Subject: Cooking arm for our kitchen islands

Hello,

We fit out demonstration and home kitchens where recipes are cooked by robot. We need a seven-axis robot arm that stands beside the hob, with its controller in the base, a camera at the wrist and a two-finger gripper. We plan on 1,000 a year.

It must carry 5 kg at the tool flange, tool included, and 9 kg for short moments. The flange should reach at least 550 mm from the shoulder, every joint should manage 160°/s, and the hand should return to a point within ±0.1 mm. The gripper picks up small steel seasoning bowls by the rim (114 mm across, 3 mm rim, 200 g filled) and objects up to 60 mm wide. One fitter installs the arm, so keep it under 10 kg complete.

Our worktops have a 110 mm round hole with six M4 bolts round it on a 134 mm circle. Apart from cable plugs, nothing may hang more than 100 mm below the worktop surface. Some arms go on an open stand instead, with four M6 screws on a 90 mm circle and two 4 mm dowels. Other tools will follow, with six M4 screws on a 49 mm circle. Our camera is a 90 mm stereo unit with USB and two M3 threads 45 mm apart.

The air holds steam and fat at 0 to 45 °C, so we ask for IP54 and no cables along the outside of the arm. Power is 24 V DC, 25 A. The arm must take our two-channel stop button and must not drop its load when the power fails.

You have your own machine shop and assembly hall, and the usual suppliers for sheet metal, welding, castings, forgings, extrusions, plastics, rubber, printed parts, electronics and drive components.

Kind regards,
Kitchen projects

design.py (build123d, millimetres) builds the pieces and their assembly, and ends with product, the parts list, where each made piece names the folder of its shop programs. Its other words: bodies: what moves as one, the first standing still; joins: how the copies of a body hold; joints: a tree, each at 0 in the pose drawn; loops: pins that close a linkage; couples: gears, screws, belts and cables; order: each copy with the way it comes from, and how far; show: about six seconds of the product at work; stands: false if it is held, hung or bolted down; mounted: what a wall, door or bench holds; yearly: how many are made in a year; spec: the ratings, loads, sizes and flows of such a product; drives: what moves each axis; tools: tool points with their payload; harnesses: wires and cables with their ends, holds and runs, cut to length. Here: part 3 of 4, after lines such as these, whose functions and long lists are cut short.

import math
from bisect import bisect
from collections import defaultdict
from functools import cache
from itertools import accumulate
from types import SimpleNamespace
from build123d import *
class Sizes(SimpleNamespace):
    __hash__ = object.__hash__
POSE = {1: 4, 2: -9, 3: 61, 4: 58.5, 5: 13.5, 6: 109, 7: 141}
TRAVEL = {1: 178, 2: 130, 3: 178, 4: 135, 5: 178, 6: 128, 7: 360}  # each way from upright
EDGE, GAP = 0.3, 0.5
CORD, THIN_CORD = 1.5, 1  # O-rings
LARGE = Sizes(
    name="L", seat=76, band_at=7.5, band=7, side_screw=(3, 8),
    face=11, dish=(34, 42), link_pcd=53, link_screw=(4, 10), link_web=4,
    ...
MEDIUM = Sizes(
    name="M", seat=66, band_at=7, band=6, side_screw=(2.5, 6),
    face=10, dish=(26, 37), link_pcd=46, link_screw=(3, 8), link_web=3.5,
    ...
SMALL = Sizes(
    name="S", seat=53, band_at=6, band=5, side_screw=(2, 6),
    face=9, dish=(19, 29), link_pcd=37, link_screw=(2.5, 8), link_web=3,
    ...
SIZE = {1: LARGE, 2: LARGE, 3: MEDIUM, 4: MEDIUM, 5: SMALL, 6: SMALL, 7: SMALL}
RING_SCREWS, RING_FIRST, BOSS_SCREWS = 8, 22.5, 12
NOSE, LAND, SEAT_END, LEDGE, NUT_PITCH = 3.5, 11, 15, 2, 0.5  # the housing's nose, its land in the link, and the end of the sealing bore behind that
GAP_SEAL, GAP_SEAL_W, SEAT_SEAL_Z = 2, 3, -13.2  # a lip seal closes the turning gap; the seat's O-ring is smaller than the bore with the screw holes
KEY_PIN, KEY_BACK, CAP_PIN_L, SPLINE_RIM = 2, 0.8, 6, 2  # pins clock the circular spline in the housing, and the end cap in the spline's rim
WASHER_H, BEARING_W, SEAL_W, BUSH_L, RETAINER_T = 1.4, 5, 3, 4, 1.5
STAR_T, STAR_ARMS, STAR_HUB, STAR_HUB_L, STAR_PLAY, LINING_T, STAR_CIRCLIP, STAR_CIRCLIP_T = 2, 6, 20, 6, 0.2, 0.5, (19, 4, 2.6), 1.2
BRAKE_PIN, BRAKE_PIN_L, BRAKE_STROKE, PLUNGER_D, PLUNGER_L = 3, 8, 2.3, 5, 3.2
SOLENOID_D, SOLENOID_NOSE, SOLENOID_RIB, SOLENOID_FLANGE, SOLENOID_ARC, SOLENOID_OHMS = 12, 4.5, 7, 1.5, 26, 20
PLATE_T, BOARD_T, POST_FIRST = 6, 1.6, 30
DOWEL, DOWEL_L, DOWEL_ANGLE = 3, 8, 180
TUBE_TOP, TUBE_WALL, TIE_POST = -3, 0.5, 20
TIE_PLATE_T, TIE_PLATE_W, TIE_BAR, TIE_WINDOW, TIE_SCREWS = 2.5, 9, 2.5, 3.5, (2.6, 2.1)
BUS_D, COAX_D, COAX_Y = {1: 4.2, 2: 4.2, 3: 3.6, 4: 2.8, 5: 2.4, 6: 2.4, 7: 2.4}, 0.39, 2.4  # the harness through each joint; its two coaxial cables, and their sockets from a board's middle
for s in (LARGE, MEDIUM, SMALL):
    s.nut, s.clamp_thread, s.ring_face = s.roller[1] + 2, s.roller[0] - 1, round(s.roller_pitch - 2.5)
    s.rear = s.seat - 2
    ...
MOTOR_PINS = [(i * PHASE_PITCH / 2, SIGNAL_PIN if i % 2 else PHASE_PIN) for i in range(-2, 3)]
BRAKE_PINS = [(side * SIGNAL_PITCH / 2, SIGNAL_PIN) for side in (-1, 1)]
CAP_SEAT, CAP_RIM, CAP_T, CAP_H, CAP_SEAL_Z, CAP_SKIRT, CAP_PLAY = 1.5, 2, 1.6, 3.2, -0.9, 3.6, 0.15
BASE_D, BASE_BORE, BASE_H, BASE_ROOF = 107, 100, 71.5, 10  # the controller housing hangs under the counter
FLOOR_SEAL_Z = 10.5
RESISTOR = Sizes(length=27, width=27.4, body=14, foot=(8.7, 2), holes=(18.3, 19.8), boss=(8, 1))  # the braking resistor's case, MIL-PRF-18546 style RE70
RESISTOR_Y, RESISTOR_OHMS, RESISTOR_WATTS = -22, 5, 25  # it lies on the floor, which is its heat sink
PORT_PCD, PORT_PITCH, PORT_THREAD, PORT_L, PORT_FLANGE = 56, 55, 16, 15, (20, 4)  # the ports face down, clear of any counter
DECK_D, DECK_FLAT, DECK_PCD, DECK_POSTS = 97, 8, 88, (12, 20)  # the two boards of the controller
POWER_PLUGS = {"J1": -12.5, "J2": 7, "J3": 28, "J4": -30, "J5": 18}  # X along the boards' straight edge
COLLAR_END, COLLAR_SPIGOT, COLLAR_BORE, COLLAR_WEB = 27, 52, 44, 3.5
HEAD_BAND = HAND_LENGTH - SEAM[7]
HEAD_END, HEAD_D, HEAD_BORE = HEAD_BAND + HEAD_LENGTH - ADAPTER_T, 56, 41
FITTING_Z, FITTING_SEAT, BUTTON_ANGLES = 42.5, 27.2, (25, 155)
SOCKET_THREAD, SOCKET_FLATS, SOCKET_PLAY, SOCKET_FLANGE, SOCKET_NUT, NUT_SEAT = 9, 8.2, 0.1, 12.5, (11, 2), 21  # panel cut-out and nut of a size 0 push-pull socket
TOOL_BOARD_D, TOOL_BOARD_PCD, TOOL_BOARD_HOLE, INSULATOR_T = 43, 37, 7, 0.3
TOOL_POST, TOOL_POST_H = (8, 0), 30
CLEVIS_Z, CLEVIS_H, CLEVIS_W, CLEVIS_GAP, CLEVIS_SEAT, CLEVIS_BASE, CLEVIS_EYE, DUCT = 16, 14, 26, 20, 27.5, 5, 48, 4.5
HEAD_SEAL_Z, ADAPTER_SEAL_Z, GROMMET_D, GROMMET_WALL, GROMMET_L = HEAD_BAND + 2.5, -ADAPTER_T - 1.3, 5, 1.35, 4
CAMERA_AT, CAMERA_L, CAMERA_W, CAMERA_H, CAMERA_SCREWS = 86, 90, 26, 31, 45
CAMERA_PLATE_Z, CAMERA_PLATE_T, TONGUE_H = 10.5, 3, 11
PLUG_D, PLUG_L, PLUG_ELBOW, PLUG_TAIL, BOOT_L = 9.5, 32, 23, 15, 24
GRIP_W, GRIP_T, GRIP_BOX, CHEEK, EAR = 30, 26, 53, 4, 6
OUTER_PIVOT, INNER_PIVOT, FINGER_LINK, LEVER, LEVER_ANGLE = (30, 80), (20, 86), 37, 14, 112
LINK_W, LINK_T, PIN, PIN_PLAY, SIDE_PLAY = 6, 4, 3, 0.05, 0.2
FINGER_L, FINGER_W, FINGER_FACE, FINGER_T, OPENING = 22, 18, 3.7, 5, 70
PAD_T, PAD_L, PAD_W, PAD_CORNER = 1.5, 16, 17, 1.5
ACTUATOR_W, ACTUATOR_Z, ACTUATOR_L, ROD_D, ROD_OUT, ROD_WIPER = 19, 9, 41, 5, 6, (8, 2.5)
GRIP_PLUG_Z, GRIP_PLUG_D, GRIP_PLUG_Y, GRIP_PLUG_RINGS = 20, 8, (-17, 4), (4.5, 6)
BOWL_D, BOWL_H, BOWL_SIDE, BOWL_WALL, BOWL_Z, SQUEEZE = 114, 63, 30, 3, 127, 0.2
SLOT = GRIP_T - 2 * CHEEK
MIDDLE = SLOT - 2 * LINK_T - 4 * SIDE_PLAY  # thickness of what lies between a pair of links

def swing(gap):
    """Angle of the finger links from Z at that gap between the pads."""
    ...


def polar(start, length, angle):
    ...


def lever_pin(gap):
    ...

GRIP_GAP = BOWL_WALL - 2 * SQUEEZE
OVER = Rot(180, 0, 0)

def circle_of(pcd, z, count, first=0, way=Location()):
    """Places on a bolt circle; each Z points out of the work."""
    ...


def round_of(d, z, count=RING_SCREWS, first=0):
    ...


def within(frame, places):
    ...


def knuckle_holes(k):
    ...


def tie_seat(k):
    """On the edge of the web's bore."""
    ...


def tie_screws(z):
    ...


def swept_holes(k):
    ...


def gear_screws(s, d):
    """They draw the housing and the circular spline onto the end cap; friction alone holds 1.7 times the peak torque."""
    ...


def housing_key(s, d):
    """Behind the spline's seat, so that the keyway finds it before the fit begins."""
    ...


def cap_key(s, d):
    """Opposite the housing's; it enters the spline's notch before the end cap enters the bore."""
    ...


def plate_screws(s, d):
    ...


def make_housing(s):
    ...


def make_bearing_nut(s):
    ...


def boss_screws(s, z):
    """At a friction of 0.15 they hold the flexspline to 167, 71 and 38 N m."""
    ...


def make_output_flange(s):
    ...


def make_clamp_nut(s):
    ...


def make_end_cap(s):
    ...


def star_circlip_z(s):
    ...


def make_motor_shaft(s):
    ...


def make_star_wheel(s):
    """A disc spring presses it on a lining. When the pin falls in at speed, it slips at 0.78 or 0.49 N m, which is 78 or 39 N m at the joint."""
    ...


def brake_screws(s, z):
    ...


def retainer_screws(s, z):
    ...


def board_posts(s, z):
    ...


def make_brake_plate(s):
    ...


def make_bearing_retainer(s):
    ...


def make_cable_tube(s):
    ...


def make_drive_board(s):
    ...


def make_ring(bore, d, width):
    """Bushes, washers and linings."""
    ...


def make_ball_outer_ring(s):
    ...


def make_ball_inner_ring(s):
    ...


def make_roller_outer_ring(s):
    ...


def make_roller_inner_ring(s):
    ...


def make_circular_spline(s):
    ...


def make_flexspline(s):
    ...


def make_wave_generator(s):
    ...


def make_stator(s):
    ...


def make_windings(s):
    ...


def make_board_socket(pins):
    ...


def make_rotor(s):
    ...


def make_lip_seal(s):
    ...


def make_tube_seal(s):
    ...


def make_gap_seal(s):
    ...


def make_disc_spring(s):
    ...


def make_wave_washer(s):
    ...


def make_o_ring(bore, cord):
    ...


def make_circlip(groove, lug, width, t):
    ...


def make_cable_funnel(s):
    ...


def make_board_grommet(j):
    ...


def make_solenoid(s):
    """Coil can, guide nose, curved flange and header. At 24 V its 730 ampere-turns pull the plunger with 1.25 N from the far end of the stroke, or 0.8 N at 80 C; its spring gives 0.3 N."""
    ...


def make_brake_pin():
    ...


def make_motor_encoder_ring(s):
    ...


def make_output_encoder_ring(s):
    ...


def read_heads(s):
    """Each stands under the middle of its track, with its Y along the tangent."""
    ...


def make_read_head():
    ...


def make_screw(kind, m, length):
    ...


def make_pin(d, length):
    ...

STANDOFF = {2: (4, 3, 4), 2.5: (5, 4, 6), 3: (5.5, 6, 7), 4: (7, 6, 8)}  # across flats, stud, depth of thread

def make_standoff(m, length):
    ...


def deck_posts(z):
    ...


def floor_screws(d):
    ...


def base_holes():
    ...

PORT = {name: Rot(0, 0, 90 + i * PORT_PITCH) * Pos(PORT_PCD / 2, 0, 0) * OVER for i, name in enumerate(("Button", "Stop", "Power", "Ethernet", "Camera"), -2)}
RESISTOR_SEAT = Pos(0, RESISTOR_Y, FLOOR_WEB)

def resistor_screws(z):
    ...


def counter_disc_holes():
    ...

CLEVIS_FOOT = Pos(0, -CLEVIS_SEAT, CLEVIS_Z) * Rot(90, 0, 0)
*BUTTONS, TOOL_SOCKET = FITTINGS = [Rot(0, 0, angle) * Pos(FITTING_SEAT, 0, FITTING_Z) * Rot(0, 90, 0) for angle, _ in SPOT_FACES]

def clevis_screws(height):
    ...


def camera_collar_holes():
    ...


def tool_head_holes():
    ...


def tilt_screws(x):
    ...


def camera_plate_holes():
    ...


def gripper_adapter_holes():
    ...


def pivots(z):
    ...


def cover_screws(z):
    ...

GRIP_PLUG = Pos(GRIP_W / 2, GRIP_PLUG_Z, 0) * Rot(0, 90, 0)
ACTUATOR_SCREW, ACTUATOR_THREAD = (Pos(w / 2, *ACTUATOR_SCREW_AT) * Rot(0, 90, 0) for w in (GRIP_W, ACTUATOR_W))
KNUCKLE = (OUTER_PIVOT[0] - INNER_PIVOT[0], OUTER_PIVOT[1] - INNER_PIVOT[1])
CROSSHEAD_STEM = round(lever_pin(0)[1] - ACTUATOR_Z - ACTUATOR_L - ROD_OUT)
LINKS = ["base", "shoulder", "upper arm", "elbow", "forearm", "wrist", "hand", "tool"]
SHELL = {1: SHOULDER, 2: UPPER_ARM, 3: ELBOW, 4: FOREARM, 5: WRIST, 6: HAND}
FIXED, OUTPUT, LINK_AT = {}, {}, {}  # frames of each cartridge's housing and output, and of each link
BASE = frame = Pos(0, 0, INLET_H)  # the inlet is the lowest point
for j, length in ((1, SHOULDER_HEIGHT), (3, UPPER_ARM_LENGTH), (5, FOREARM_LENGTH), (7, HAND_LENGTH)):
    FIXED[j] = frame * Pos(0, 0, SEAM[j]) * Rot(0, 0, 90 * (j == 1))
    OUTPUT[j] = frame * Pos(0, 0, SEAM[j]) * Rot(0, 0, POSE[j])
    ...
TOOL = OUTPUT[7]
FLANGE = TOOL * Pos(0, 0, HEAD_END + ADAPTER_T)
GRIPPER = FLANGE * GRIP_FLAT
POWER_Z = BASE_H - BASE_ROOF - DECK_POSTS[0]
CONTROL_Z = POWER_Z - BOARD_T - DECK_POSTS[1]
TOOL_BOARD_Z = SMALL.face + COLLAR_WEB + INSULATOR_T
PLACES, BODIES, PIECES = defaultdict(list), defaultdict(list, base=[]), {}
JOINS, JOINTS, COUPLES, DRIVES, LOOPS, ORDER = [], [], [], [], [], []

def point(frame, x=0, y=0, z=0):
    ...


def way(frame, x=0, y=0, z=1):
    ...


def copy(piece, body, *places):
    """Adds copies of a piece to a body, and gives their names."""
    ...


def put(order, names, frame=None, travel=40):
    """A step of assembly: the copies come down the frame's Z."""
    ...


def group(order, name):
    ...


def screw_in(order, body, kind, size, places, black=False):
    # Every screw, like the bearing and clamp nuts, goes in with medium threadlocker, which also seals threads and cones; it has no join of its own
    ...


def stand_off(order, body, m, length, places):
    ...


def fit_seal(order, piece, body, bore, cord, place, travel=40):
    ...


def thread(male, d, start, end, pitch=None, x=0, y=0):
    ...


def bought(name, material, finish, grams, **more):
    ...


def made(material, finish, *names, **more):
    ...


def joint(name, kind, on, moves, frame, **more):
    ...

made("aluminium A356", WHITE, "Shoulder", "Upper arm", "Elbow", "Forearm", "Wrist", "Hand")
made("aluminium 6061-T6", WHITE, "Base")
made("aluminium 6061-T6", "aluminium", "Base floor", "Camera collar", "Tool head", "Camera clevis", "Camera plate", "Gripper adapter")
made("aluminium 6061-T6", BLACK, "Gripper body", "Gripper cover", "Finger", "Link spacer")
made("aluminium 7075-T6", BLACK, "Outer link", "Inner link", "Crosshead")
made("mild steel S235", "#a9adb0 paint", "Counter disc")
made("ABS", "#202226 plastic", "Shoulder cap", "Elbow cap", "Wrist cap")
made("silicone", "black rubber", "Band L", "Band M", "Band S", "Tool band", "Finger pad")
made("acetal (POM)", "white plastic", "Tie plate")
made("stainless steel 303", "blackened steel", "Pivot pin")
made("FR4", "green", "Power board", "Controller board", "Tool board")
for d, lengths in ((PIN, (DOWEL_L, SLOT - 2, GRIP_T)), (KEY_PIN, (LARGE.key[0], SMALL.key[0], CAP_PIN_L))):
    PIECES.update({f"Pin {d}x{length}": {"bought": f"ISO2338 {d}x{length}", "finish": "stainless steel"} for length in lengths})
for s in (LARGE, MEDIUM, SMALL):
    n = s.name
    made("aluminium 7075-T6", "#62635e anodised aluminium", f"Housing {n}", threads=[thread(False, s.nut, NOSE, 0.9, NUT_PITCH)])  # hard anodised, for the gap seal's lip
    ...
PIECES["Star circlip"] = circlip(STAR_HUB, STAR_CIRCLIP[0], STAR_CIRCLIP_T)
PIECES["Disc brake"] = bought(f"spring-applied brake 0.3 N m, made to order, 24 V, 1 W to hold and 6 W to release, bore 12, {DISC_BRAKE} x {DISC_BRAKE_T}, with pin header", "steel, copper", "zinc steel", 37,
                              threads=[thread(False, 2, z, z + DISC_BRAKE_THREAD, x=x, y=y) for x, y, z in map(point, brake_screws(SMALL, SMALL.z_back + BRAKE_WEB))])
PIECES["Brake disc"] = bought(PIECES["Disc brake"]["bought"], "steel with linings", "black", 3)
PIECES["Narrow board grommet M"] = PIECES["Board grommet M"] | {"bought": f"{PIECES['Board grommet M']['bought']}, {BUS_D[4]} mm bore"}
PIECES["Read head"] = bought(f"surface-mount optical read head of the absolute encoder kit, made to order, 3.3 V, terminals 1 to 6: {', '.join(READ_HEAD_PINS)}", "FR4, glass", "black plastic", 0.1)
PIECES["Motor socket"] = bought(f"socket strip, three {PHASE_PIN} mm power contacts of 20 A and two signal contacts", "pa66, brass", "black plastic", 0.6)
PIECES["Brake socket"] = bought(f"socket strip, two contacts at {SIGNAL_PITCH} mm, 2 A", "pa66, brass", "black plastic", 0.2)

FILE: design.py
def fit_cartridge(j):
    """Builds joint j aside, from its housing to its drive board."""
    s, at, out = SIZE[j], FIXED[j], OUTPUT[j]
    link, next_link, spinning, rear = LINKS[j - 1], LINKS[j], f"J{j} rotor", FIXED[j] * OVER
    part = lambda piece, body, z=0: copy(f"{piece} {s.name}", body, (out if body == next_link else at) * Pos(0, 0, z))
    bearing = lambda z: part("Bearing inner ring", spinning, z - BEARING_W) + part("Bearing outer ring", link, z - BEARING_W)
    press_key = lambda order, into, length, top: JOINS.append([put(order, copy(f"Pin {KEY_PIN}x{length}", link, at * top * OVER), at * top), into, "press"])
    joint(f"J{j}", "hinge", link, next_link, at, range=[-TRAVEL[j] - POSE[j], TRAVEL[j] - POSE[j]])
    joint(spinning, "hinge", link, spinning, at * Pos(0, 0, s.z_stack))

    order = group(ORDER, f"J{j} end cap")
    cap = put(order, part("End cap", link))
    JOINS.append([put(order, part("Lip seal", link, s.z_cap - 0.8 - SEAL_W), rear), cap, "press"])
    put(order, part("Wave washer", link, s.z_front_bearing), rear)
    press_key(order, cap, CAP_PIN_L, cap_key(s, s.gear_od - 0.3))

    order = group(ORDER, f"J{j} shaft")
    shaft = put(order, part("Motor shaft", spinning))
    rotor = put(order, part("Rotor", spinning, s.z_stack), at)
    if s.pin_at:
        JOINS.append([put(order, part("Friction washer", spinning, s.z_brake - LINING_T), rear), shaft, "glue"])
        star = put(order, part("Star wheel", f"J{j} star wheel", s.z_star), rear)
        spring = put(order, part("Disc spring", spinning, s.z_star - s.spring.fitted), rear)
        put(order, copy("Star circlip", spinning, at * Pos(0, 0, star_circlip_z(s))), rear)
        joint(f"J{j} slip", "hinge", spinning, f"J{j} star wheel", at * Pos(0, 0, s.z_star), holds_by=[spring, star])
    pressed = [put(order, bearing(s.z_front_bearing), at), put(order, part("Tube bush", spinning, s.z_bush), rear)]
    put(order, [f"@J{j} end cap"], at)
    generator = put(order, part("Wave generator", spinning), at)
    JOINS.append([put(order, part("Tube seal", spinning, s.z_nose), at), generator, "press"])

    order = group(ORDER, f"J{j} board")
    board = put(order, copy(f"Drive board {s.name}", link, at * Pos(0, 0, s.z_board) * OVER))
    for piece, x in (("Motor socket", -s.lead_r), ("Brake socket", s.coil_r)):
        JOINS.append([put(order, copy(piece, link, at * Pos(x, 0, s.z_board)), at), board, "solder"])
    for place in within(at, read_heads(s)):
        JOINS.append([put(order, copy("Read head", link, place), at), board, "solder"])
    grommet = part("Narrow board grommet" if j == 4 else "Board grommet", link, s.z_board - BOARD_T)
    order.append({"put": grommet, "in_place": "opened"})  # folded into the hole

    order = group(ORDER, f"J{j}")
    housing = put(order, part("Housing", link))
    press_key(order, housing, s.key[0], housing_key(s, s.gear_od + 2 * (s.key[0] - s.key[1])))
    JOINS.append([put(order, part("Circular spline", link), rear, 70), housing, "press"])  # it slides down the key into the housing at 120 C, and stays tight up to 105 C
    inner_ring = put(order, part("Crossed roller inner ring", next_link) + part("Crossed roller outer ring", link), at)
    put(order, part("Bearing nut", link), at)
    if j % 2 == 0:  # shuts the thread that faces the knuckle's throat and takes no screw
        screw_in(order, link, "Set", (s.side_screw[0], 4), within(at, round_of(s.seat - 1, -s.band_at, 1)))
    fit_seal(order, f"Seat seal {s.name}", link, s.seal_bore, CORD, at * Pos(0, 0, SEAT_SEAL_Z) * OVER, 70)
    seal = put(order, part("Gap seal", next_link, NOSE + GAP - GAP_SEAL_W), at)
    flange = put(order, part("Output flange", next_link), at)
    put(order, part("Clamp nut", next_link), rear, 70)
    flexspline = put(order, part("Flexspline", next_link), rear, 70)
    for first in (0, 1):  # every other screw first, so that the boss seats evenly
        screw_in(order, next_link, "Cap", s.boss_screw, within(out, boss_screws(s, s.z_boss - s.boss_t)[first::2]))
    tube = put(order, part("Cable tube", next_link, s.z_tube), rear, 70)
    JOINS.append([put(order, part("Cable funnel", next_link), at), tube, "glue"])
    put(order, [f"@J{j} shaft"], rear, 70)  # a cone on the tube's end leads the tube seal on
    screw_in(order, link, "Sunk", s.gear_screw, within(at, gear_screws(s, s.rear)))
    stator = put(order, part("Stator", link, s.z_stack) + part("Windings", link), rear, 60)  # the brake plate's slot clocks it while the adhesive is wet
    if s.pin_at:  # drawn released; without current a spring pushes the pin between the star wheel's arms
        put(order, part("Brake plate", link), rear)
        slid = [put(order, bearing(s.z_rear_bearing), rear)]
        put(order, part("Bearing retainer", link, s.z_back - RETAINER_T), rear)
        screw_in(order, link, "Sunk", (2, 5), within(at, retainer_screws(s, s.z_back - RETAINER_T)))
        brake = part("Brake solenoid", link) + copy(f"Brake pin {s.name}", f"J{j} brake pin", at * Pos(s.pin_at, 0, s.z_pin - BRAKE_PIN_L))
        put(order, brake, rear)
        screw_in(order, link, "Sunk", (2, 5), within(at, brake_screws(s, s.z_back - SOLENOID_FLANGE)))
        joint(f"J{j} brake", "slide", link, f"J{j} brake pin", at * Pos(s.pin_at, 0, s.z_plate), range=[0, BRAKE_STROKE], holds_by=brake)  # held back by its coil, not by friction
    else:
        slid = [put(order, copy("Brake disc", spinning, at) + copy("Disc brake", link, at), rear), put(order, bearing(s.z_rear_bearing), rear)]
        put(order, part("Brake plate", link), rear)
        screw_in(order, link, "Sunk", (2, 5), within(at, brake_screws(s, s.z_back)))
    screw_in(order, link, "Sunk", (2, 5), within(at, plate_screws(s, s.rear)))
    # The wave generator is pressed against its shoulder with retaining compound, which holds ten times its peak torque and thrust.
    JOINS.extend([[name, shaft, "press"] for name in (*pressed, generator)] + [[flange, inner_ring, "press"], [rotor, shaft, "glue"], [tube, flange, "glue"], [stator, housing, "glue"]])
    # What sits on the rear journal slides on by hand, wet with retaining compound; the code disc's hub then draws it against the shoulder.
    JOINS.extend([name, shaft, "glue"] for name in slid)
    put(order, part("Motor encoder ring", spinning), rear)
    JOINS.append([put(order, part("Output encoder ring", next_link), rear), tube, "glue"])
    stand_off(order, link, 2, s.post_h, within(at, board_posts(s, s.z_back)))
    put(order, [f"@J{j} board"], rear)  # plugs onto the pins of motor and brake
    last = screw_in(order, link, "Cap", (2, 5), within(at, board_posts(s, s.z_board - BOARD_T)))

    COUPLES.append({"follows": spinning, "drive": f"J{j}", "ratio": -s.ratio, "between": [generator, flexspline], "unit": True})
    DRIVES.append({"joint": f"J{j}", "by": [stator, rotor], "rated": s.rated, "peak": s.peak, "speed": s.speed, "brake": True})
    return Sizes(board=board, grommet=grommet[0], flange=flange, seal=seal, last=last)


def fit_unit(order, body, place, piece, inner):
    names = copy(piece, body, place) + copy(f"{piece} {inner}", body, place)
    put(order, names, place)
    JOINS.append([*names, "press"])  # sold as one sealed unit


def fit_band(piece, body, place):
    ORDER.append({"put": copy(piece, body, place), "in_place": "opened"})


CARTRIDGE = {j: fit_cartridge(j) for j in SIZE}

# Base, J1 and the controller.
put(ORDER, copy("Base", "base", BASE))
put(ORDER, copy("Counter disc", "base", BASE * Pos(0, 0, BASE_H)), BASE, 80)
screw_in(ORDER, "base", "Sunk", (3, 10), within(BASE * Pos(0, 0, BASE_H), counter_disc_holes()[0].places))
put(ORDER, ["@J1"], FIXED[1], 90)
screw_in(ORDER, "base", "Sunk", LARGE.side_screw, within(BASE, base_holes()[0].places))
fit_band("Band L", "base", FIXED[1] * Pos(0, 0, -LARGE.band_at))
stand_off(ORDER, "base", 3, DECK_POSTS[0], within(BASE, deck_posts(BASE_H - BASE_ROOF)))
put(ORDER, copy("Power board", "base", BASE * Pos(0, 0, POWER_Z) * OVER), OVER, 70)
stand_off(ORDER, "base", 3, DECK_POSTS[1], within(BASE, deck_posts(POWER_Z - BOARD_T)))
put(ORDER, copy("Controller board", "base", BASE * Pos(0, 0, CONTROL_Z) * OVER), OVER, 70)
screw_in(ORDER, "base", "Cap", (3, 6), within(BASE, deck_posts(CONTROL_Z - BOARD_T)))
order = group(ORDER, "floor")
put(order, copy("Base floor", "base", BASE))
fit_seal(order, "Floor seal", "base", BASE_BORE, CORD, BASE * Pos(0, 0, FLOOR_SEAL_Z))
for name, kind in (("Power", "circular connector M12 L, 4 pins, male, panel, 63 V, 16 A"), ("Stop", "circular connector M12 A, 5 pins, panel, 60 V, 4 A"),
                   ("Ethernet", "circular connector M12 D, 4 pins, panel, 250 V, 4 A"), ("Camera", "sealed round USB-C panel socket")):
    PIECES[f"{name} socket"] = bought(f"{kind}, with leads", "brass, nickel plated", "nickel", 16, threads=[thread(True, PORT_THREAD, 0, -PORT_L, 1.5)])
    PIECES[f"{name} socket insert"] = bought(f"{kind}, with leads", "pa66", "black plastic", 3)
    fit_unit(order, "base", BASE * PORT[name], f"{name} socket", "insert")
for name, kind, d, pitch, depth, grams in (("Power button", "latching", PORT_THREAD, 1, PORT_L, 12), ("Tool button", "momentary", 12, 0.75, 10, 5)):
    PIECES[name] = bought(f"panel push button {d} mm, {kind}, short, ring lit 3 V, with leads", "stainless steel 304", "stainless steel", grams, threads=[thread(True, d, 0, -depth, pitch)])
    PIECES[f"{name} lamp"] = bought(PIECES[name]["bought"], "PC", "#2f9e4f plastic", 0.1)
fit_unit(order, "base", BASE * PORT["Button"], "Power button", "lamp")
PIECES["Braking resistor"] = bought(f"aluminium-housed wirewound resistor, {RESISTOR_OHMS} ohm, {RESISTOR_WATTS} W, with PTFE leads", "aluminium, ceramic", "#c9a04a anodised aluminium", 14)
put(order, copy("Braking resistor", "base", BASE * RESISTOR_SEAT), BASE)  # on a film of heat-sink paste
screw_in(order, "base", "Cap", (3, 6), within(BASE * RESISTOR_SEAT, resistor_screws(RESISTOR.foot[1])))
put(ORDER, ["@floor"], OVER)
screw_in(ORDER, "base", "Sunk", (2.5, 8), within(BASE, floor_screws(BASE_D)))

# Each knuckle with its pitch cartridge, then the swept link with its roll cartridge. The harness is tied to a post in the one, and to a screwed plate in the other.
TIES = {}


def tie_post(j, order, body, m, length, place):
    post = stand_off(order, body, m, length, [place])
    TIES[j] = post, place * Pos(-STANDOFF[m][0] / 2, 0, length - 3) * Rot(0, -90, 0)


for j in (2, 4, 6):
    knuckle, swept, s, inner, outer = SHELL[j - 1], SHELL[j], SIZE[j], LINKS[j - 1], LINKS[j]
    post = OUTPUT[j - 1] * Rot(0, 0, 180 + RING_FIRST) * Pos(s.link_pcd / 2, 0, s.face)
    tie_post(j - 1, ORDER, inner, s.link_screw[0], TIE_POST, post)
    JOINS.append([CARTRIDGE[j - 1].seal, put(ORDER, copy(inner.capitalize(), inner, LINK_AT[j - 1]), OUTPUT[j - 1]), "press"])
    screw_in(ORDER, inner, "Sunk", s.side_screw, within(LINK_AT[j - 1], knuckle_holes(knuckle)[1].places))
    fit_band(f"Band {s.name}", inner, OUTPUT[j - 1] * Pos(0, 0, s.band_at))
    put(ORDER, [f"@J{j}"], FIXED[j], 110)
    screw_in(ORDER, inner, "Sunk", s.side_screw, within(LINK_AT[j - 1], knuckle_holes(knuckle)[0].places))
    fit_band(f"Band {s.name}", inner, FIXED[j] * Pos(0, 0, -s.band_at))
    JOINS.append([put(ORDER, copy(f"Pin {DOWEL}x{DOWEL_L}", outer, OUTPUT[j] * Rot(0, 0, DOWEL_ANGLE) * Pos(s.link_pcd / 2, 0, s.face + 3 - DOWEL_L)), FIXED[j]), CARTRIDGE[j].flange, "press"])
    link = put(ORDER, copy(outer.capitalize(), outer, LINK_AT[j]), FIXED[j], 110)
    screw_in(ORDER, outer, "Cap", s.link_screw, within(LINK_AT[j], swept_holes(swept)[1].places))
    JOINS.append([CARTRIDGE[j].seal, link, "press"])
    seat = LINK_AT[j] * tie_seat(swept)
    TIES[j] = put(ORDER, copy("Tie plate", outer, seat), seat), seat * Pos(-1.5 * TIE_BAR, 0, TIE_PLATE_T) * Rot(0, 0, -90)
    screw_in(ORDER, outer, "Cap", (2, 5), within(seat, tie_screws(TIE_PLATE_T)))
    put(ORDER, [f"@J{j + 1}"], FIXED[j + 1], 90)
    screw_in(ORDER, outer, "Sunk", SIZE[j + 1].side_screw, within(LINK_AT[j], swept_holes(swept)[0].places))
    fit_band("Tool band" if j == 6 else f"Band {SIZE[j + 1].name}", outer, FIXED[j + 1] * Pos(0, 0, -SIZE[j + 1].band_at))
    order, seat = group(ORDER, f"{inner} cap"), LINK_AT[j] * swept.pitch_frame * Pos(0, 0, swept.z_cap) * Rot(0, 0, -90)
    cap = put(order, copy(f"{inner.capitalize()} cap", outer, seat))
    fit_seal(order, f"Cap seal {s.name}", outer, swept.opening, THIN_CORD, seat * Pos(0, 0, CAP_SEAL_Z) * OVER)
    put(ORDER, [f"@{inner} cap"], seat)
    JOINS.append([cap, link, "snap"])

# Collar, camera and tool head.
CAMERA = TOOL * Pos(0, -CAMERA_AT, CAMERA_PLATE_Z + CAMERA_PLATE_T)
BOOT = TOOL * TOOL_SOCKET * Pos(-PLUG_TAIL, 0, 2 + PLUG_ELBOW) * Rot(0, -90, 0)

PIECES.update({
    "Insulating washer": {"bought": "NYLON M2"},
    "Nut M3": {"bought": "ISO4032 M3", "finish": "stainless steel"},
    "Tool grommet": bought(f"thin-walled rubber grommet for a {TOOL_BOARD_HOLE} mm hole, {BOARD_T} mm panel", "silicone", "black rubber", 0.1),
    "Camera": bought("stereo depth camera 90 mm, USB, 5 V 3 W, with lead", "aluminium", "aluminium", 68, threads=[thread(False, 3, 0, 6, x=side * CAMERA_SCREWS / 2) for side in (-1, 1)]),
    "Camera glass": bought("stereo depth camera 90 mm, USB, 5 V 3 W, with lead", "glass", "black plastic", 6),
    "Tool socket": bought("push-pull panel socket size 0, 6 pins, 2.5 A, sealed, with flats and leads", "brass, chrome plated", "chrome", 4, threads=[thread(True, SOCKET_THREAD, 0, -10, NUT_PITCH)]),
    "Socket nut": bought(f"hexagon panel nut M{SOCKET_THREAD} x {NUT_PITCH}", "brass, nickel plated", "nickel", 0.7, threads=[thread(False, SOCKET_THREAD, 0, SOCKET_NUT[1], NUT_PITCH)]),
    "Socket seal": {"bought": f"ORING {SOCKET_THREAD}x{THIN_CORD}", "material": "rubber NBR"},
    "Tool plug": bought("push-pull elbow plug size 0, 6 pins, with bend relief", "brass, chrome plated", "chrome", 16),
    "Plug boot": bought("push-pull elbow plug size 0, 6 pins, with bend relief", "TPU", "black rubber", 1)})
JOINS.append([CARTRIDGE[7].seal, put(ORDER, copy("Camera collar", "tool", TOOL), TOOL), "press"])
screw_in(ORDER, "tool", "Sunk", SMALL.side_screw, within(TOOL, camera_collar_holes()[0].places))
fit_band("Tool band", "tool", TOOL * Pos(0, 0, SMALL.band_at))
fit_seal(ORDER, "Head seal", "tool", COLLAR_SPIGOT, THIN_CORD, TOOL * Pos(0, 0, HEAD_SEAL_Z))
put(ORDER, copy("Insulating washer", "tool", *within(TOOL, circle_of(TOOL_BOARD_PCD, TOOL_BOARD_Z - INSULATOR_T, 3, 90))), TOOL)
order = group(ORDER, "tool board")
put(order, copy("Tool board", "tool", TOOL * Pos(0, 0, TOOL_BOARD_Z)))
order.append({"put": copy("Tool grommet", "tool", TOOL * Pos(0, 0, TOOL_BOARD_Z)), "in_place": "opened"})  # folded into the hole
tie_post(7, order, "tool", 3, TOOL_POST_H, TOOL * Pos(*TOOL_POST, TOOL_BOARD_Z + BOARD_T))
put(order, copy("Nut M3", "tool", TOOL * Pos(*TOOL_POST, TOOL_BOARD_Z) * OVER), TOOL * OVER)
put(ORDER, ["@tool board"], TOOL)
screw_in(ORDER, "tool", "Cap", (2, 5), within(TOOL, circle_of(TOOL_BOARD_PCD, TOOL_BOARD_Z + BOARD_T, 3, 90)))
made("silicone", "black rubber", "Camera grommet")
JOINS.append([put(ORDER, copy("Camera grommet", "tool", TOOL * CLEVIS_FOOT), TOOL * CLEVIS_FOOT), "Camera collar-1", "press"])
put(ORDER, copy("Camera clevis", "tool", TOOL), TOOL * CLEVIS_FOOT)
screw_in(ORDER, "tool", "Cap", (2.5, 10), within(TOOL, clevis_screws(CLEVIS_BASE)))
order = group(ORDER, "camera")
put(order, copy("Camera plate", "tool", TOOL))
put(order, copy("Camera", "tool", CAMERA) + copy("Camera glass", "tool", CAMERA), TOOL)
screw_in(order, "tool", "Sunk", (3, 8), within(TOOL, camera_plate_holes()[0].places))
put(ORDER, ["@camera"], TOOL * CLEVIS_FOOT)
screw_in(ORDER, "tool", "Sunk", (2, 6), within(TOOL, tilt_screws(CLEVIS_W / 2)), black=True)
order = group(ORDER, "tool head")
put(order, copy("Tool head", "tool", TOOL))
put(order, copy("Socket seal", "tool", TOOL * TOOL_SOCKET * Pos(0, 0, 0.4)), TOOL * TOOL_SOCKET)
put(order, copy("Tool socket", "tool", TOOL * TOOL_SOCKET), TOOL * TOOL_SOCKET)  # its key toward the gripper
seat = TOOL * TOOL_SOCKET * Pos(0, 0, NUT_SEAT - FITTING_SEAT) * OVER
put(order, copy("Socket nut", "tool", seat), seat, 10)
for place in within(TOOL, BUTTONS):
    fit_unit(order, "tool", place, "Tool button", "lamp")
put(ORDER, ["@tool head"], TOOL)
screw_in(ORDER, "tool", "Sunk", SMALL.side_screw, within(TOOL, tool_head_holes()[2].places))
fit_band("Tool band", "tool", TOOL * Pos(0, 0, HEAD_BAND))

# Gripper: the actuator's crosshead swings the inner links, and the outer links keep the fingers parallel.
ACTUATOR = "micro linear servo actuator 24 V, 140 N, stroke 14, self-locking, RS485 controller, made to order, sealed to IP54, rod wiper with 10 N of drag at most"
PIECES.update({"Gripper actuator": bought(ACTUATOR, "aluminium, steel, copper", "dark grey", 34,
                                          threads=[thread(False, 2.5, 0, 0) | {"from": point(ACTUATOR_THREAD), "to": point(ACTUATOR_THREAD, z=-4)}]),
               "Actuator rod": bought(ACTUATOR, "stainless steel 304", "stainless steel", 5, threads=[thread(True, 3, 0, 6)]),
               "Rod wiper": bought(ACTUATOR, "rubber FKM", "black rubber", 0.1),
               "Gripper plug": bought("miniature circular elbow plug, 4 pins, 2 A", "brass, nickel plated", "nickel", 7),
               "Bowl": bought("double-walled stainless steel bowl 114 mm", "stainless steel 304", "stainless steel", 110, prop=True)})
FINGERS = (("near", GRIPPER), ("far", GRIPPER * Rot(0, 180, 0)))
CROSSHEAD = GRIPPER * Pos(0, lever_pin(GRIP_GAP)[1], 0)
ROD = CROSSHEAD * Pos(0, -CROSSHEAD_STEM, 0) * Rot(-90, 0, 0)
order, layers = group(ORDER, "gripper"), defaultdict(list)
put(order, copy("Gripper body", "tool", GRIPPER))
places = within(GRIPPER, pivots(-GRIP_T / 2))
for piece, at in (("Pivot pin", [p * OVER for p in places[::2]]), (f"Pin {PIN}x{GRIP_T}", places[1::2])):
    pins = copy(piece, "tool", *at)
    put(order, pins, at[0])
    JOINS.extend([pin, "Gripper body-1", "press"] for pin in pins)
for side, frame in FINGERS:
    for kind, root in (("inner", INNER_PIVOT), ("outer", OUTER_PIVOT)):
        body, at = f"{side} {kind} link", frame * Pos(*root) * Rot(0, 0, -swing(GRIP_GAP))
        plates = copy(f"{kind.capitalize()} link", body, at * Pos(0, 0, SIDE_PLAY - SLOT / 2), at * Pos(0, 0, MIDDLE / 2 + SIDE_PLAY))
        ends = [(0, FINGER_LINK)] + [polar((0, 0), LEVER, -LEVER_ANGLE)] * (kind == "inner")
        pins = copy(f"Pin {PIN}x{SLOT - 2}", body, *[at * Pos(*end, 1 - SLOT / 2) for end in ends])
        JOINS.extend([pin, plate, "press"] for pin in pins for plate in plates)
        layers["lower"].append(plates[side == "far"])
        layers["upper"].append(plates[side == "near"])
        layers["pins"] += pins + copy("Link spacer", body, at)
        joint(body, "hinge", "tool", body, at, range=[swing(GRIP_GAP) - swing(OPENING), swing(GRIP_GAP) - swing(0)])
    at = frame * Pos(*polar(INNER_PIVOT, FINGER_LINK, swing(GRIP_GAP)))
    pad = at * Pos(-FINGER_FACE, FINGER_L - PAD_L / 2, 0) * Rot(0, -90, 0)
    ORDER.insert(-1, {"group": f"{side} finger", "steps": (finger := [])})
    JOINS.append([put(finger, copy("Finger", f"{side} finger", at)), put(finger, copy("Finger pad", f"{side} finger", pad), pad), "glue"])  # silicone adhesive on a primed face
    joint(f"{side} finger", "hinge", f"{side} inner link", f"{side} finger", at, range=[swing(0) - swing(GRIP_GAP), swing(OPENING) - swing(GRIP_GAP)])
    LOOPS.append({"between": [f"{side} finger", f"{side} outer link"], "at": point(at, *KNUCKLE), "axis": way(frame)})
    LOOPS.append({"between": ["crosshead", f"{side} inner link"], "type": "slot", "at": point(frame, *lever_pin(GRIP_GAP)), "axis": way(frame), "along": way(frame, 1, 0, 0)})
ORDER.insert(-1, {"group": "gripper drive", "steps": (drive := [])})
put(drive, copy("Gripper actuator", "tool", GRIPPER) + copy("Actuator rod", "crosshead", ROD)
    + copy("Rod wiper", "tool", GRIPPER * Pos(0, ACTUATOR_Z + ACTUATOR_L - ROD_WIPER[1], 0) * Rot(-90, 0, 0)))
put(drive, copy("Crosshead", "crosshead", CROSSHEAD), ROD)
for names in (layers["lower"], layers["pins"], ["@gripper drive"], ["@near finger"], ["@far finger"], layers["upper"], copy("Gripper cover", "tool", GRIPPER)):
    put(order, names, GRIPPER)
screw_in(order, "tool", "Sunk", (2, 8), within(GRIPPER, cover_screws(GRIP_T / 2)))
screw_in(order, "tool", "Sunk", (2.5, 8), [GRIPPER * ACTUATOR_SCREW], black=True)
put(order, copy("Gripper adapter", "tool", FLANGE), FLANGE * OVER)
screw_in(order, "tool", "Sunk", (3, 12), within(FLANGE, gripper_adapter_holes()[1].places))
fit_seal(order, "Adapter seal", "tool", HEAD_BORE, THIN_CORD, FLANGE * Pos(0, 0, ADAPTER_SEAL_Z) * OVER)
put(ORDER, ["@gripper"], FLANGE)
screw_in(ORDER, "tool", "Button", (4, 10), within(FLANGE, gripper_adapter_holes()[0].places))
JOINS.append([put(ORDER, copy("Gripper plug", "tool", GRIPPER * GRIP_PLUG), GRIPPER * GRIP_PLUG), "Gripper actuator-1", "press"])  # locked by its M5 coupling thread
JOINS.append([put(ORDER, copy("Tool plug", "tool", TOOL * TOOL_SOCKET) + copy("Plug boot", "tool", BOOT), TOOL * TOOL_SOCKET), "Tool socket-1", "press"])  # held by its push-pull latch
put(ORDER, copy("Bowl", "tool", FLANGE * Pos((BOWL_WALL - BOWL_D) / 2, 0, BOWL_Z)), FLANGE)
GRIP_RANGE = [round(lever_pin(gap)[1] - lever_pin(GRIP_GAP)[1], 2) for gap in (0, OPENING)]
joint("grip", "slide", "tool", "crosshead", ROD, range=GRIP_RANGE)
DRIVES.append({"joint": "grip", "by": ["Gripper actuator-1", "Actuator rod-1"], "rated": 130, "peak": 170, "speed": 10})  # less the wiper's drag


# ---------------------------------------------------------------- wiring
# 24 V, 25 A (a 600 W supply; the arm's mean is 200 W): by the power socket and "Supply" to the power board's 20 A blade fuse and clamp diode.
# Switched 24 V: two switches in series, one for each channel of the outside stop button (stop socket). The controller sees the stop at once
#   and slows the arm; half a second later the switches cut all drives, and the brakes fall in. Above 27.5 V a chopper sends up to 150 W of braking power
#   by "Braking" to the resistor on the base's floor.
#   Each switch closes along a ramp, so that the rail's capacitors charge within the supply's current.
#   The rail runs with the CAN FD pair from board to board: "Bus base", "Bus J1" to "Bus J7". At rated torque and speed a joint takes 9.8, 6.5 or 2.9 A.
#   Lifting 5 kg at full speed, J2, J4 and J6 take 7, 5.2 and 2.8 A together; with 15 per cent of losses and the tool, that is 18 A up to J2, 10 A up to J4 and 4 A beyond.
#   Each wire has a 6 A contact: three AWG20 a pole up to J3, two to J4, one to J5, then AWG22, and AWG24 to the tool.
#   A slow fuse stands wherever it thins: 7 A for each wire that leaves a medium board, 5 A on each small board.
# Each drive board plugs onto the pins of its motor (12, 8 or 4 A, and 21, 14 or 9 A at peak torque), of the winding's thermistor and of its brake coil.
#   The coil gets 24 V for 0.1 s and is then held by pulses, at 15 per cent (solenoid) or 40 (disc brake); a hot winding cuts the current back.
#   The board makes its own 5 V and 3.3 V, and reads each code disc by a read head on its underside.
# The camera's USB runs in two micro-coaxial cables of each bus harness ("Camera coil" in J7), plugged at every drive board, and by "Camera line" to its own socket in the base.
#   Their screens are its ground, and meet the arm's on the tool board only.
# 5 V, 0.3 A: power board to controller ("Decks"), which makes 3.3 V and serves Ethernet; the power button tells it to start or shut down the drives.
# Tool board: 5 V, 0.6 A for the camera; fused 24 V, 0.5 A and RS485 for the gripper ("Tool socket", "Gripper lead"); the two buttons.
BUS = {8: ["+24V"] * 3 + ["CANH"] + ["GND"] * 3 + ["CANL"], 6: ["+24V"] * 2 + ["CANH"] + ["GND"] * 2 + ["CANL"], 4: ["+24V", "GND", "CANH", "CANL"]}
BUS_SIZES = [20, 20, 20, 20, 20, 22, 22, 24]  # AWG
BUS_AMPS = [18, 18, 10, 10, 4, 4, 4, 0.7]  # without end, from the power board and from each joint onward
BUS_PLUG, FUSED_RAILS, USB_PAIR = 7, ["+24V_A", "+24V_B"], ["USB_DM", "USB_DP"]
INLET_PINS = [("INLET", 3), ("GND", 1), ("GND", 2), ("INLET", 4)]  # M12 L: +24 V on pins 1 and 4, 0 V on 2 and 3; each with its pin on the power board
STOP_PINS = ["STOP_24V", "STOP_A", "STOP_24V", "STOP_B", "GND"]
DECK_PINS = ["+5V", "GND", "CANH", "CANL", "SENSE_A", "SENSE_B", "VSENSE"]
RESISTOR_PINS = ["+24V", "DUMP"]
ETHERNET_PINS = ["TX+", "RX+", "TX-", "RX-"]
BUTTON_PINS = ["BUTTON", "GND", "LAMP", "GND", None]
CAMERA_PINS = ["+5V", "USB_DM", "USB_DP", "GND"]
TOOL_PINS = ["TOOL_24V", "TOOL_24V", "GND", "GND", "RS485_A", "RS485_B"]
TOOL_BUTTON_PINS = ["TEACH", "GND", "LAMP_1", "GND", "REPLAY", "GND", "LAMP_2", "GND"]
TOOL_PLUGS = {"J1": (14.25, 0), "J2": (0, -10.5), "J3": (0, 10), "J4": (-11, 5), "J5": (7.75, -6.5), "J6": (-7.75, -6.5)}
COLOURS = {"+": "red", "G": "black", "CANH": "yellow", "CANL": "green", "USB_DP": "blue", "USB_DM": "white", "TOOL": "red", "STOP_24V": "red"}
HARNESSES = []


def colour(net, pin):
    return next((shade for start, shade in COLOURS.items() if net.startswith(start)), ("brown", "orange", "grey", "violet")[pin % 4])


def socket(board, ref, **more):
    return {"board": board, "ref": ref, **more}


def lead(on, frame, **more):
    """Wires that a unit comes with; they leave it along the frame's Z."""
    return {"on": on, "by": "lead", "at": point(frame), "out": way(frame), **more}


def along(frame, *points):
    return [point(frame, *p) for p in points]


def harness(name, after, a, b, run, wires, cover=None, **more):
    run = {"via": ["a", *run, "b"], "cover": cover} if cover else ["a", *run, "b"]
    HARNESSES.append({"name": name, "after": after, "ends": {"a": a, "b": b}, "runs": [run], "wires": wires, **more})


def one_to_one(nets, size, amps):
    return [[net, f"a.{pin}", f"b.{pin}", f"{size} {colour(net, pin)}", amps] for pin, net in enumerate(nets, 1) if net]


def bus_nets(pins, fused=False):
    return [FUSED_RAILS[i] if fused and net == "+24V" else net for i, net in enumerate(BUS[pins])]


def bus_wires(j):
    """Loose, fine-stranded wires; each end uses as many contacts of a net as both have."""
    source = SIZE.get(j, LARGE)
    a, b, rails = BUS[source.bus_pins[1]], BUS[SIZE.get(j + 1, SMALL).bus_pins[0]], bus_nets(source.bus_pins[1], source.fuse)
    pins, wires = lambda nets, net: [pin for pin, other in enumerate(nets, 1) if other == net], []
    for net in BUS[4]:
        size, amps = ("AWG26 PTFE flex twisted pair", 0.05) if "CAN" in net else (f"AWG{BUS_SIZES[j]} PTFE flex", round(BUS_AMPS[j] / b.count(net), 1))
        wires += [[net if rails[p - 1] == net else f"{rails[p - 1]}>{net}", f"a.{p}", f"b.{q}", f"{size} {colour(net, p)}", amps] for p, q in zip(pins(a, net), pins(b, net))]
    return wires


def coax_ends(ends, board, refs, frame, **more):
    """U.FL plugs, turned so that their cables leave along the frame's X."""
    return {end: socket(board, ref, exit=way(frame, 1, 0, 0), keyed="by colour", **more) for end, ref in zip(ends, refs)}


def coaxes(starts, ends):
    return [{"kind": "micro-coaxial torsion cable AWG38, 45 ohm, PTFE flex", "d": COAX_D, "from": start, "to": end,
             "cores": [[net, str(starts[:i + 1].count(start)), "1", colour(net, 1), 0.02]]} for i, (start, end, net) in enumerate(zip(starts, ends, USB_PAIR))]


def tie(j):
    """On joint j's output side."""
    holder, face = TIES[j]
    return {"tie": holder, "after": "@tool board" if j == 7 else holder if j % 2 else f"@J{j + 1}", "at": point(face, z=(BUS_D[j] + (j < 7)) / 2 + 0.1), "along": way(face, 1, 0, 0)}


# The harness twists between the grommet of a drive board and a tie on the output. Counting only what lies on the axis, that is 2,400 degrees a metre in J1 and 2,600 in J3 (AWG20),
#   3,000 in J5 (AWG22) and 3,600 in J7 (AWG24), which strains no wire's skin by more than 3 per cent.
# Under each cap it makes a loop. With the tie still open the loop pulls out, and the plugs hang 40 mm or more beyond the barrel for the next cartridge.
BUS_LENGTHS = {1: (45, 115, 100), 2: (45, 124, 132), 3: (39, 110, 96), 4: (36, 113, 112), 5: (39, 101, 78), 6: (33, 100, 88), 7: (33, 110, 32)}  # plug to grommet, to tie, to the braid's end
LOOP_H = {1: 10, 2: 10, 3: 9, 4: 7.5, 5: 12, 6: 6.8, 7: 6.8}  # over the drive board
FORK_LENGTHS, COAX_TAIL = (15, 22), 16  # from there to the bus plug and to the coaxial plugs; from the grommet back to theirs
COIL_LENGTHS = (205, 36)  # the coaxial pair of J7: grommet to tie, to the tool board
for j, c in CARTRIDGE.items():
    s, at, (to_grommet, to_tie, onward_length) = SIZE[j], FIXED[j], BUS_LENGTHS[j]
    back, end, high = at * Pos(0, 0, s.z_board - BOARD_T), s.bus_x + BUS_PLUG, LOOP_H[j]
    dive = along(back, (end + 5, s.bus_y - 4, -4.5), (end + 1, 2, -high), (4, 0.5, -high))
    if j == 7:
        rise, onward = along(TOOL, (0, 0, 16)), along(TOOL, (TOOL_POST[0] + 1, 0, 48))
    elif j % 2:
        rise, onward = [], [point(LINK_AT[j], 22 - SHELL[j].back, -9, -0.8 * SHELL[j].shelf)]
    else:
        k, r = SHELL[j], s.dish[1] / 2
        web = LINK_AT[j] * k.pitch_frame * Pos(0, 0, s.face + s.link_web)
        rise = along(web, (0, 0.4 * r, -4), (0.4 * r, 0.6 * r, 3))
        onward = along(web, (0.55 * r, -0.75 * r, 5), (0, -r, 5), (-0.9 * r, -5, 6), (-k.drum, -3, 3))
    ends, camera_ends = {"a": socket(c.board, "J2", keyed="by label")}, coax_ends("cd", c.board, ("J7", "J8"), at)
    holds = {"grommet": {"by": c.grommet, "at": point(back, z=BOARD_T / 2), "along": way(at)}, "tie": tie(j)}
    runs, tails = [["a", to_grommet, *dive, "grommet", to_tie, point(at), *rise, "tie"]], [[end, COAX_TAIL, "grommet"] for end in "cd"]
    HARNESSES.append({"name": f"Bus J{j}", "after": c.last, "ends": ends, "holds": holds, "runs": runs, "wires": bus_wires(j)})
    if j < 7:
        n, board = SIZE[j + 1], CARTRIDGE[j + 1].board
        back = FIXED[j + 1] * Pos(0, 0, n.z_board - BOARD_T)
        ends |= camera_ends | {"b": socket(board, "J1", fitted_in_place=True)} | coax_ends("ef", board, ("J5", "J6"), back)
        fork = back * Pos(n.bus_x + BUS_PLUG, 4 - n.bus_y, 0) * (Pos(14, 0, 1 - BUS_D[j]) * Rot(0, -90, 0) if j % 2 else Pos(8, 0, -12))
        holds["fork"] = {"at": point(fork), "along": way(fork)}
        runs += [*tails, {"via": ["tie", onward_length, *onward, "fork"], "cover": "braid"}, ["fork", FORK_LENGTHS[0], "b"], *[["fork", FORK_LENGTHS[1], end] for end in "ef"]]
        HARNESSES[-1]["cables"] = coaxes("cd", "ef")
    else:  # the coaxial pair goes its own way, and takes J7's two turns in a loose coil
        ends["b"] = socket("Tool board-1", "J1", fitted_in_place=True, after="@tool board")
        runs.append(["tie", onward_length, *onward, "b"])
        face = TOOL * Pos(*TOOL_POST, TOOL_BOARD_Z + TOOL_POST_H - 9) * Rot(0, 0, 60) * Pos(-STANDOFF[3][0] / 2, 0, 0) * Rot(0, -90, 0)
        coil = along(TOOL, (-1, -1.7, -30), (-1, -1.7, 0), (-1, -1.7, 16), (-3, -2, 36), (-4, 5, 48), (-13, 3, 49), (-15, -7, 49), (-6, -16, 49), (5, -14, 48), (6, -5, 42))
        HARNESSES.append({"name": "Camera coil", "after": c.last, "cables": coaxes("cd", "ef"),
                          "ends": camera_ends | coax_ends("ef", "Tool board-1", ("J5", "J6"), TOOL * Rot(0, 0, -90), after="@tool board"),
                          "holds": {"grommet": holds["grommet"], "tie": tie(j) | {"at": point(face, z=COAX_D + 0.1), "along": way(face, -1, 0, 0)}},
                          "runs": [*tails, ["grommet", COIL_LENGTHS[0], *coil, "tie"], ["tie", COIL_LENGTHS[1], point(TOOL, 10, -13, 24), "e"],
                                   ["tie", COIL_LENGTHS[1], *along(TOOL, (0, -6, 26), (-8, -13, 22)), "f"]]})

# The leads of the ports are long enough to plug in before the floor goes on.
INSIDE = Pos(0, 0, -PORT_L) * OVER
harness("Bus base", "Power board-1", socket("Power board-1", "J3"), socket(CARTRIDGE[1].board, "J1"), [40, *along(BASE, (27, 24, 47), (21, 27, 54), (16, 21, 60))], bus_wires(0))
HARNESSES.append({"name": "Camera line", "after": "Controller board-1",
                  "ends": {"a": lead("Camera socket insert-1", BASE * PORT["Camera"] * INSIDE)} | coax_ends("bc", CARTRIDGE[1].board, ("J5", "J6"), FIXED[1]),
                  "runs": [["a", 120, *along(BASE, (-30, 4, 19), (-38, 18, 30), (-30, 26, 50), (side * COAX_Y - 6, 28, 58)), end] for end, side in (("b", 1), ("c", -1))],
                  "cables": coaxes("aa", "bc")})
harness("Decks", "Controller board-1", socket("Power board-1", "J4"), socket("Controller board-1", "J1"), [40, point(BASE, POWER_PLUGS["J4"], 24, CONTROL_Z + 7)], one_to_one(DECK_PINS, "AWG26", 0.3))
for name, port, unit, board, ref, length, via, wires in (
        ("Supply", "Power", "Power socket insert-1", "Power board-1", "J1", 90, [(8, 36, 32), (2, 40, 52), (-10, 32, 50)],
         [[net, f"a.{pin}", f"b.{to}", f"AWG16 PTFE flex {shade}", BUS_AMPS[0] / 2] for pin, ((net, to), shade) in enumerate(zip(INLET_PINS, ("brown", "white", "blue", "black")), 1)]),
        ("Stop", "Stop", "Stop socket insert-1", "Power board-1", "J2", 90, [(32, 24, 28), (24, 36, 40), (10, 28, 46)], one_to_one(STOP_PINS, "AWG26 twisted pair", 0.05)),
        ("Ethernet", "Ethernet", "Ethernet socket insert-1", "Controller board-1", "J2", 75, [(-24, 26, 26), (-22, 38, 20), (-13, 30, 20)], one_to_one(ETHERNET_PINS, "AWG26 twisted pair", 0.02)),
        ("Power button", "Button", "Power button-1", "Controller board-1", "J3", 80, [(34, 2, 20), (36, 20, 18), (22, 32, 20), (13, 22, 23)], one_to_one(BUTTON_PINS, "AWG26", 0.01))):
    harness(name, "Controller board-1", lead(unit, BASE * PORT[port] * INSIDE), socket(board, ref, keyed="by label"), [length, *along(BASE, *via)], wires)
RESISTOR_ENDS = [BASE * RESISTOR_SEAT * Pos(side * (RESISTOR.length / 2 + RESISTOR.boss[1]), 0, RESISTOR.body / 2) * Rot(0, 90 * side, 0) for side in (1, -1)]
HARNESSES.append({"name": "Braking", "after": "Controller board-1",
                  "ends": {end: lead("Braking resistor-1", frame) for end, frame in zip("ab", RESISTOR_ENDS)} | {"c": socket("Power board-1", "J5")},
                  "holds": {"fork": {"at": point(BASE, 0, 6, 15), "along": way(BASE, 0, 1, 0)}},
                  "runs": [*[[end, 48, *along(BASE, (side * 21, -17, 18), (side * 13, -7, 16)), "fork"] for end, side in (("a", 1), ("b", -1))],
                           {"via": ["fork", 70, *along(BASE, (2, 16, 22), (12, 26, 31), (18, 30, 40)), "c"], "cover": "twisted"}],
                  "wires": [[net, f"{end}.1", f"c.{pin}", f"AWG20 PTFE flex {colour(net, pin)}", round(math.sqrt(RESISTOR_WATTS / RESISTOR_OHMS), 1)]
                            for pin, (net, end) in enumerate(zip(RESISTOR_PINS, "ab"), 1)]})

INSIDE = Pos(0, 0, -10) * OVER
harness("Camera", "@camera", lead("Camera-1", TOOL * Pos(0, CAMERA_W / 2 - CAMERA_AT, CLEVIS_Z) * Rot(-90, 0, 0)), socket("Tool board-1", "J2", fitted_in_place=True), [],
        one_to_one(CAMERA_PINS, "AWG28 twisted pair", 0.6), holds={"duct": {"by": "Camera grommet-1", "at": point(TOOL * CLEVIS_FOOT, z=-GROMMET_L / 2), "along": way(TOOL * CLEVIS_FOOT, z=-1)}},
        runs=[{"via": ["a", 48, "duct"], "cover": "shrink"}, ["duct", 80, *along(TOOL, (0, -18, 22), (-9, -16, 32), (-5, -15, 43), (3, -13, 40), (0, -10.5, 28)), "b"]])  # the loop reaches 60 mm out of the collar, where its housing goes on
harness("Tool socket", "Tool socket-1", lead("Tool socket-1", TOOL * TOOL_SOCKET * INSIDE), socket("Tool board-1", "J3"), [33, *along(TOOL, (0, 9, 42), (-4, 7, 34))], one_to_one(TOOL_PINS, "AWG26 silicone", 0.4))
HARNESSES.append({"name": "Tool buttons", "after": "Tool button-2",
                  "ends": {"a": lead("Tool button-1", TOOL * BUTTONS[0] * INSIDE), "b": lead("Tool button-2", TOOL * BUTTONS[1] * INSIDE), "c": socket("Tool board-1", "J4")},
                  "runs": [["a", 45, *along(TOOL, (6, 5.5, 45), (-2, 3, 44), (-8, 3, 36)), "c"], ["b", 35, *along(TOOL, (-8, 0, 42), (-10, 0, 32)), "c"]],
                  "wires": [[net, f"{'ab'[i // 4]}.{i % 4 + 1}", f"c.{i + 1}", f"AWG28 silicone {colour(net, i)}", 0.01] for i, net in enumerate(TOOL_BUTTON_PINS)]})
GRIP_TAIL = GRIPPER * GRIP_PLUG * Pos(GRIP_PLUG_Y[1], 0, GRIP_PLUG_D / 2 + 1) * Rot(0, 90, 0)
HARNESSES.append({"name": "Gripper lead",
                  "ends": {"a": {"on": "Tool socket-1", "drawn": "Plug boot-1", "by": "push-pull 6", "at": point(BOOT, z=BOOT_L), "out": way(BOOT)},
                           "b": {"on": "Gripper actuator-1", "drawn": "Gripper plug-1", "by": "M5 4", "at": point(GRIP_TAIL), "out": way(GRIP_TAIL)}},
                  "runs": [["a", 80, *along(TOOL, (6, 50, 97), (14, 36, 97)), "b"]],
                  "cables": [{"kind": "4x0.08 flex cable, grey", "d": 2.6, "from": "a", "to": "b",
                              "cores": [["TOOL_24V", "1", "1", "brown", 0.5], ["GND", "3", "3", "blue", 0.5], ["RS485_A", "5", "2", "white", 0.05], ["RS485_B", "6", "4", "black", 0.05]]}]})

if __name__ == "__main__":
    copies = lambda name, piece: [place * piece for place in PLACES[name]]
    assembly = Compound(children=[
        *copies("End cap L", make_end_cap(LARGE)),  # End cap L
        *copies("Lip seal L", make_lip_seal(LARGE)),  # Lip seal L
        *copies("Wave washer L", make_wave_washer(LARGE)),  # Wave washer L
        *copies("Pin 2x6", make_pin(2, 6)),  # Pin 2x6
        *copies("Motor shaft L", make_motor_shaft(LARGE)),  # Motor shaft L
        *copies("Rotor L", make_rotor(LARGE)),  # Rotor L
        *copies("Friction washer L", make_ring(STAR_HUB + STAR_PLAY, LARGE.spring.d, LINING_T)),  # Friction washer L
        *copies("Star wheel L", make_star_wheel(LARGE)),  # Star wheel L
        *copies("Disc spring L", make_disc_spring(LARGE)),  # Disc spring L
        *copies("Star circlip", make_circlip(*STAR_CIRCLIP, STAR_CIRCLIP_T)),  # Star circlip
        *copies("Bearing inner ring L", make_ball_inner_ring(LARGE)),  # Bearing inner ring L
        *copies("Bearing outer ring L", make_ball_outer_ring(LARGE)),  # Bearing outer ring L
        *copies("Tube bush L", make_ring(LARGE.tube + 0.1, LARGE.tube + 2, BUSH_L)),  # Tube bush L
        *copies("Wave generator L", make_wave_generator(LARGE)),  # Wave generator L
        *copies("Tube seal L", make_tube_seal(LARGE)),  # Tube seal L
        *copies("Drive board L", make_drive_board(LARGE)),  # Drive board L
        *copies("Motor socket", make_board_socket(MOTOR_PINS)),  # Motor socket
        *copies("Brake socket", make_board_socket(BRAKE_PINS)),  # Brake socket
        *copies("Read head", make_read_head()),  # Read head
        *copies("Board grommet L", make_board_grommet(1)),  # Board grommet L
        *copies("Housing L", make_housing(LARGE)),  # Housing L
        *copies("Pin 2x3", make_pin(2, 3)),  # Pin 2x3
        *copies("Crossed roller inner ring L", make_roller_inner_ring(LARGE)),  # Crossed roller inner ring L
        *copies("Crossed roller outer ring L", make_roller_outer_ring(LARGE)),  # Crossed roller outer ring L
        *copies("Bearing nut L", make_bearing_nut(LARGE)),  # Bearing nut L
        *copies("Seat seal L", make_o_ring(LARGE.seal_bore, CORD)),  # Seat seal L
        *copies("Gap seal L", make_gap_seal(LARGE)),  # Gap seal L
        *copies("Output flange L", make_output_flange(LARGE)),  # Output flange L
        *copies("Clamp nut L", make_clamp_nut(LARGE)),  # Clamp nut L
        *copies("Flexspline L", make_flexspline(LARGE)),  # Flexspline L
        *copies("Cap screw M4x10", make_screw("Cap", 4, 10)),  # Cap screw M4x10
        *copies("Cable tube L", make_cable_tube(LARGE)),  # Cable tube L
        *copies("Cable funnel L", make_cable_funnel(LARGE)),  # Cable funnel L
        *copies("Circular spline L", make_circular_spline(LARGE)),  # Circular spline L
        *copies("Sunk screw M2.5x12", make_screw("Sunk", 2.5, 12)),  # Sunk screw M2.5x12
        *copies("Stator L", make_stator(LARGE)),  # Stator L
        *copies("Windings L", make_windings(LARGE)),  # Windings L
        *copies("Brake plate L", make_brake_plate(LARGE)),  # Brake plate L
        *copies("Bearing retainer L", make_bearing_retainer(LARGE)),  # Bearing retainer L
        *copies("Sunk screw M2x5", make_screw("Sunk", 2, 5)),  # Sunk screw M2x5
        *copies("Brake solenoid L", make_solenoid(LARGE)),  # Brake solenoid L
        *copies("Brake pin L", make_brake_pin()),  # Brake pin L
        *copies("Motor encoder ring L", make_motor_encoder_ring(LARGE)),  # Motor encoder ring L
        *copies("Output encoder ring L", make_output_encoder_ring(LARGE)),  # Output encoder ring L
        *copies("Standoff M2x8", make_standoff(2, 8)),  # Standoff M2x8
        *copies("Cap screw M2x5", make_screw("Cap", 2, 5)),  # Cap screw M2x5

        *copies("Set screw M3x4", make_screw("Set", 3, 4)),  # Set screw M3x4
        *copies("End cap M", make_end_cap(MEDIUM)),  # End cap M
        *copies("Lip seal M", make_lip_seal(MEDIUM)),  # Lip seal M
        *copies("Wave washer M", make_wave_washer(MEDIUM)),  # Wave washer M
        *copies("Motor shaft M", make_motor_shaft(MEDIUM)),  # Motor shaft M
        *copies("Rotor M", make_rotor(MEDIUM)),  # Rotor M
        *copies("Friction washer M", make_ring(STAR_HUB + STAR_PLAY, MEDIUM.spring.d, LINING_T)),  # Friction washer M
        *copies("Star wheel M", make_star_wheel(MEDIUM)),  # Star wheel M
        *copies("Disc spring M", make_disc_spring(MEDIUM)),  # Disc spring M
        *copies("Bearing inner ring M", make_ball_inner_ring(MEDIUM)),  # Bearing inner ring M
        *copies("Bearing outer ring M", make_ball_outer_ring(MEDIUM)),  # Bearing outer ring M
        *copies("Tube bush M", make_ring(MEDIUM.tube + 0.1, MEDIUM.tube + 2, BUSH_L)),  # Tube bush M
        *copies("Wave generator M", make_wave_generator(MEDIUM)),  # Wave generator M
        *copies("Tube seal M", make_tube_seal(MEDIUM)),  # Tube seal M
        *copies("Drive board M", make_drive_board(MEDIUM)),  # Drive board M
        *copies("Board grommet M", make_board_grommet(3)),  # Board grommet M
        *copies("Narrow board grommet M", make_board_grommet(4)),  # Narrow board grommet M
        *copies("Housing M", make_housing(MEDIUM)),  # Housing M
        *copies("Crossed roller inner ring M", make_roller_inner_ring(MEDIUM)),  # Crossed roller inner ring M
        *copies("Crossed roller outer ring M", make_roller_outer_ring(MEDIUM)),  # Crossed roller outer ring M
        *copies("Bearing nut M", make_bearing_nut(MEDIUM)),  # Bearing nut M
        *copies("Seat seal M", make_o_ring(MEDIUM.seal_bore, CORD)),  # Seat seal M
        *copies("Gap seal M", make_gap_seal(MEDIUM)),  # Gap seal M
        *copies("Output flange M", make_output_flange(MEDIUM)),  # Output flange M
        *copies("Clamp nut M", make_clamp_nut(MEDIUM)),  # Clamp nut M
        *copies("Flexspline M", make_flexspline(MEDIUM)),  # Flexspline M
        *copies("Cap screw M3x8", make_screw("Cap", 3, 8)),  # Cap screw M3x8
        *copies("Cable tube M", make_cable_tube(MEDIUM)),  # Cable tube M
        *copies("Cable funnel M", make_cable_funnel(MEDIUM)),  # Cable funnel M
        *copies("Circular spline M", make_circular_spline(MEDIUM)),  # Circular spline M
        *copies("Sunk screw M2x10", make_screw("Sunk", 2, 10)),  # Sunk screw M2x10
        *copies("Stator M", make_stator(MEDIUM)),  # Stator M
        *copies("Windings M", make_windings(MEDIUM)),  # Windings M
        *copies("Brake plate M", make_brake_plate(MEDIUM)),  # Brake plate M
        *copies("Bearing retainer M", make_bearing_retainer(MEDIUM)),  # Bearing retainer M
        *copies("Brake solenoid M", make_solenoid(MEDIUM)),  # Brake solenoid M
        *copies("Brake pin M", make_brake_pin()),  # Brake pin M
        *copies("Motor encoder ring M", make_motor_encoder_ring(MEDIUM)),  # Motor encoder ring M
        *copies("Output encoder ring M", make_output_encoder_ring(MEDIUM)),  # Output encoder ring M
        *copies("Set screw M2.5x4", make_screw("Set", 2.5, 4)),  # Set screw M2.5x4
        *copies("End cap S", make_end_cap(SMALL)),  # End cap S
        *copies("Lip seal S", make_lip_seal(SMALL)),  # Lip seal S
        *copies("Wave washer S", make_wave_washer(SMALL)),  # Wave washer S
        *copies("Motor shaft S", make_motor_shaft(SMALL)),  # Motor shaft S
        *copies("Rotor S", make_rotor(SMALL)),  # Rotor S
        *copies("Bearing inner ring S", make_ball_inner_ring(SMALL)),  # Bearing inner ring S
        *copies("Bearing outer ring S", make_ball_outer_ring(SMALL)),  # Bearing outer ring S
        *copies("Tube bush S", make_ring(SMALL.tube + 0.1, SMALL.tube + 2, BUSH_L)),  # Tube bush S
        *copies("Wave generator S", make_wave_generator(SMALL)),  # Wave generator S
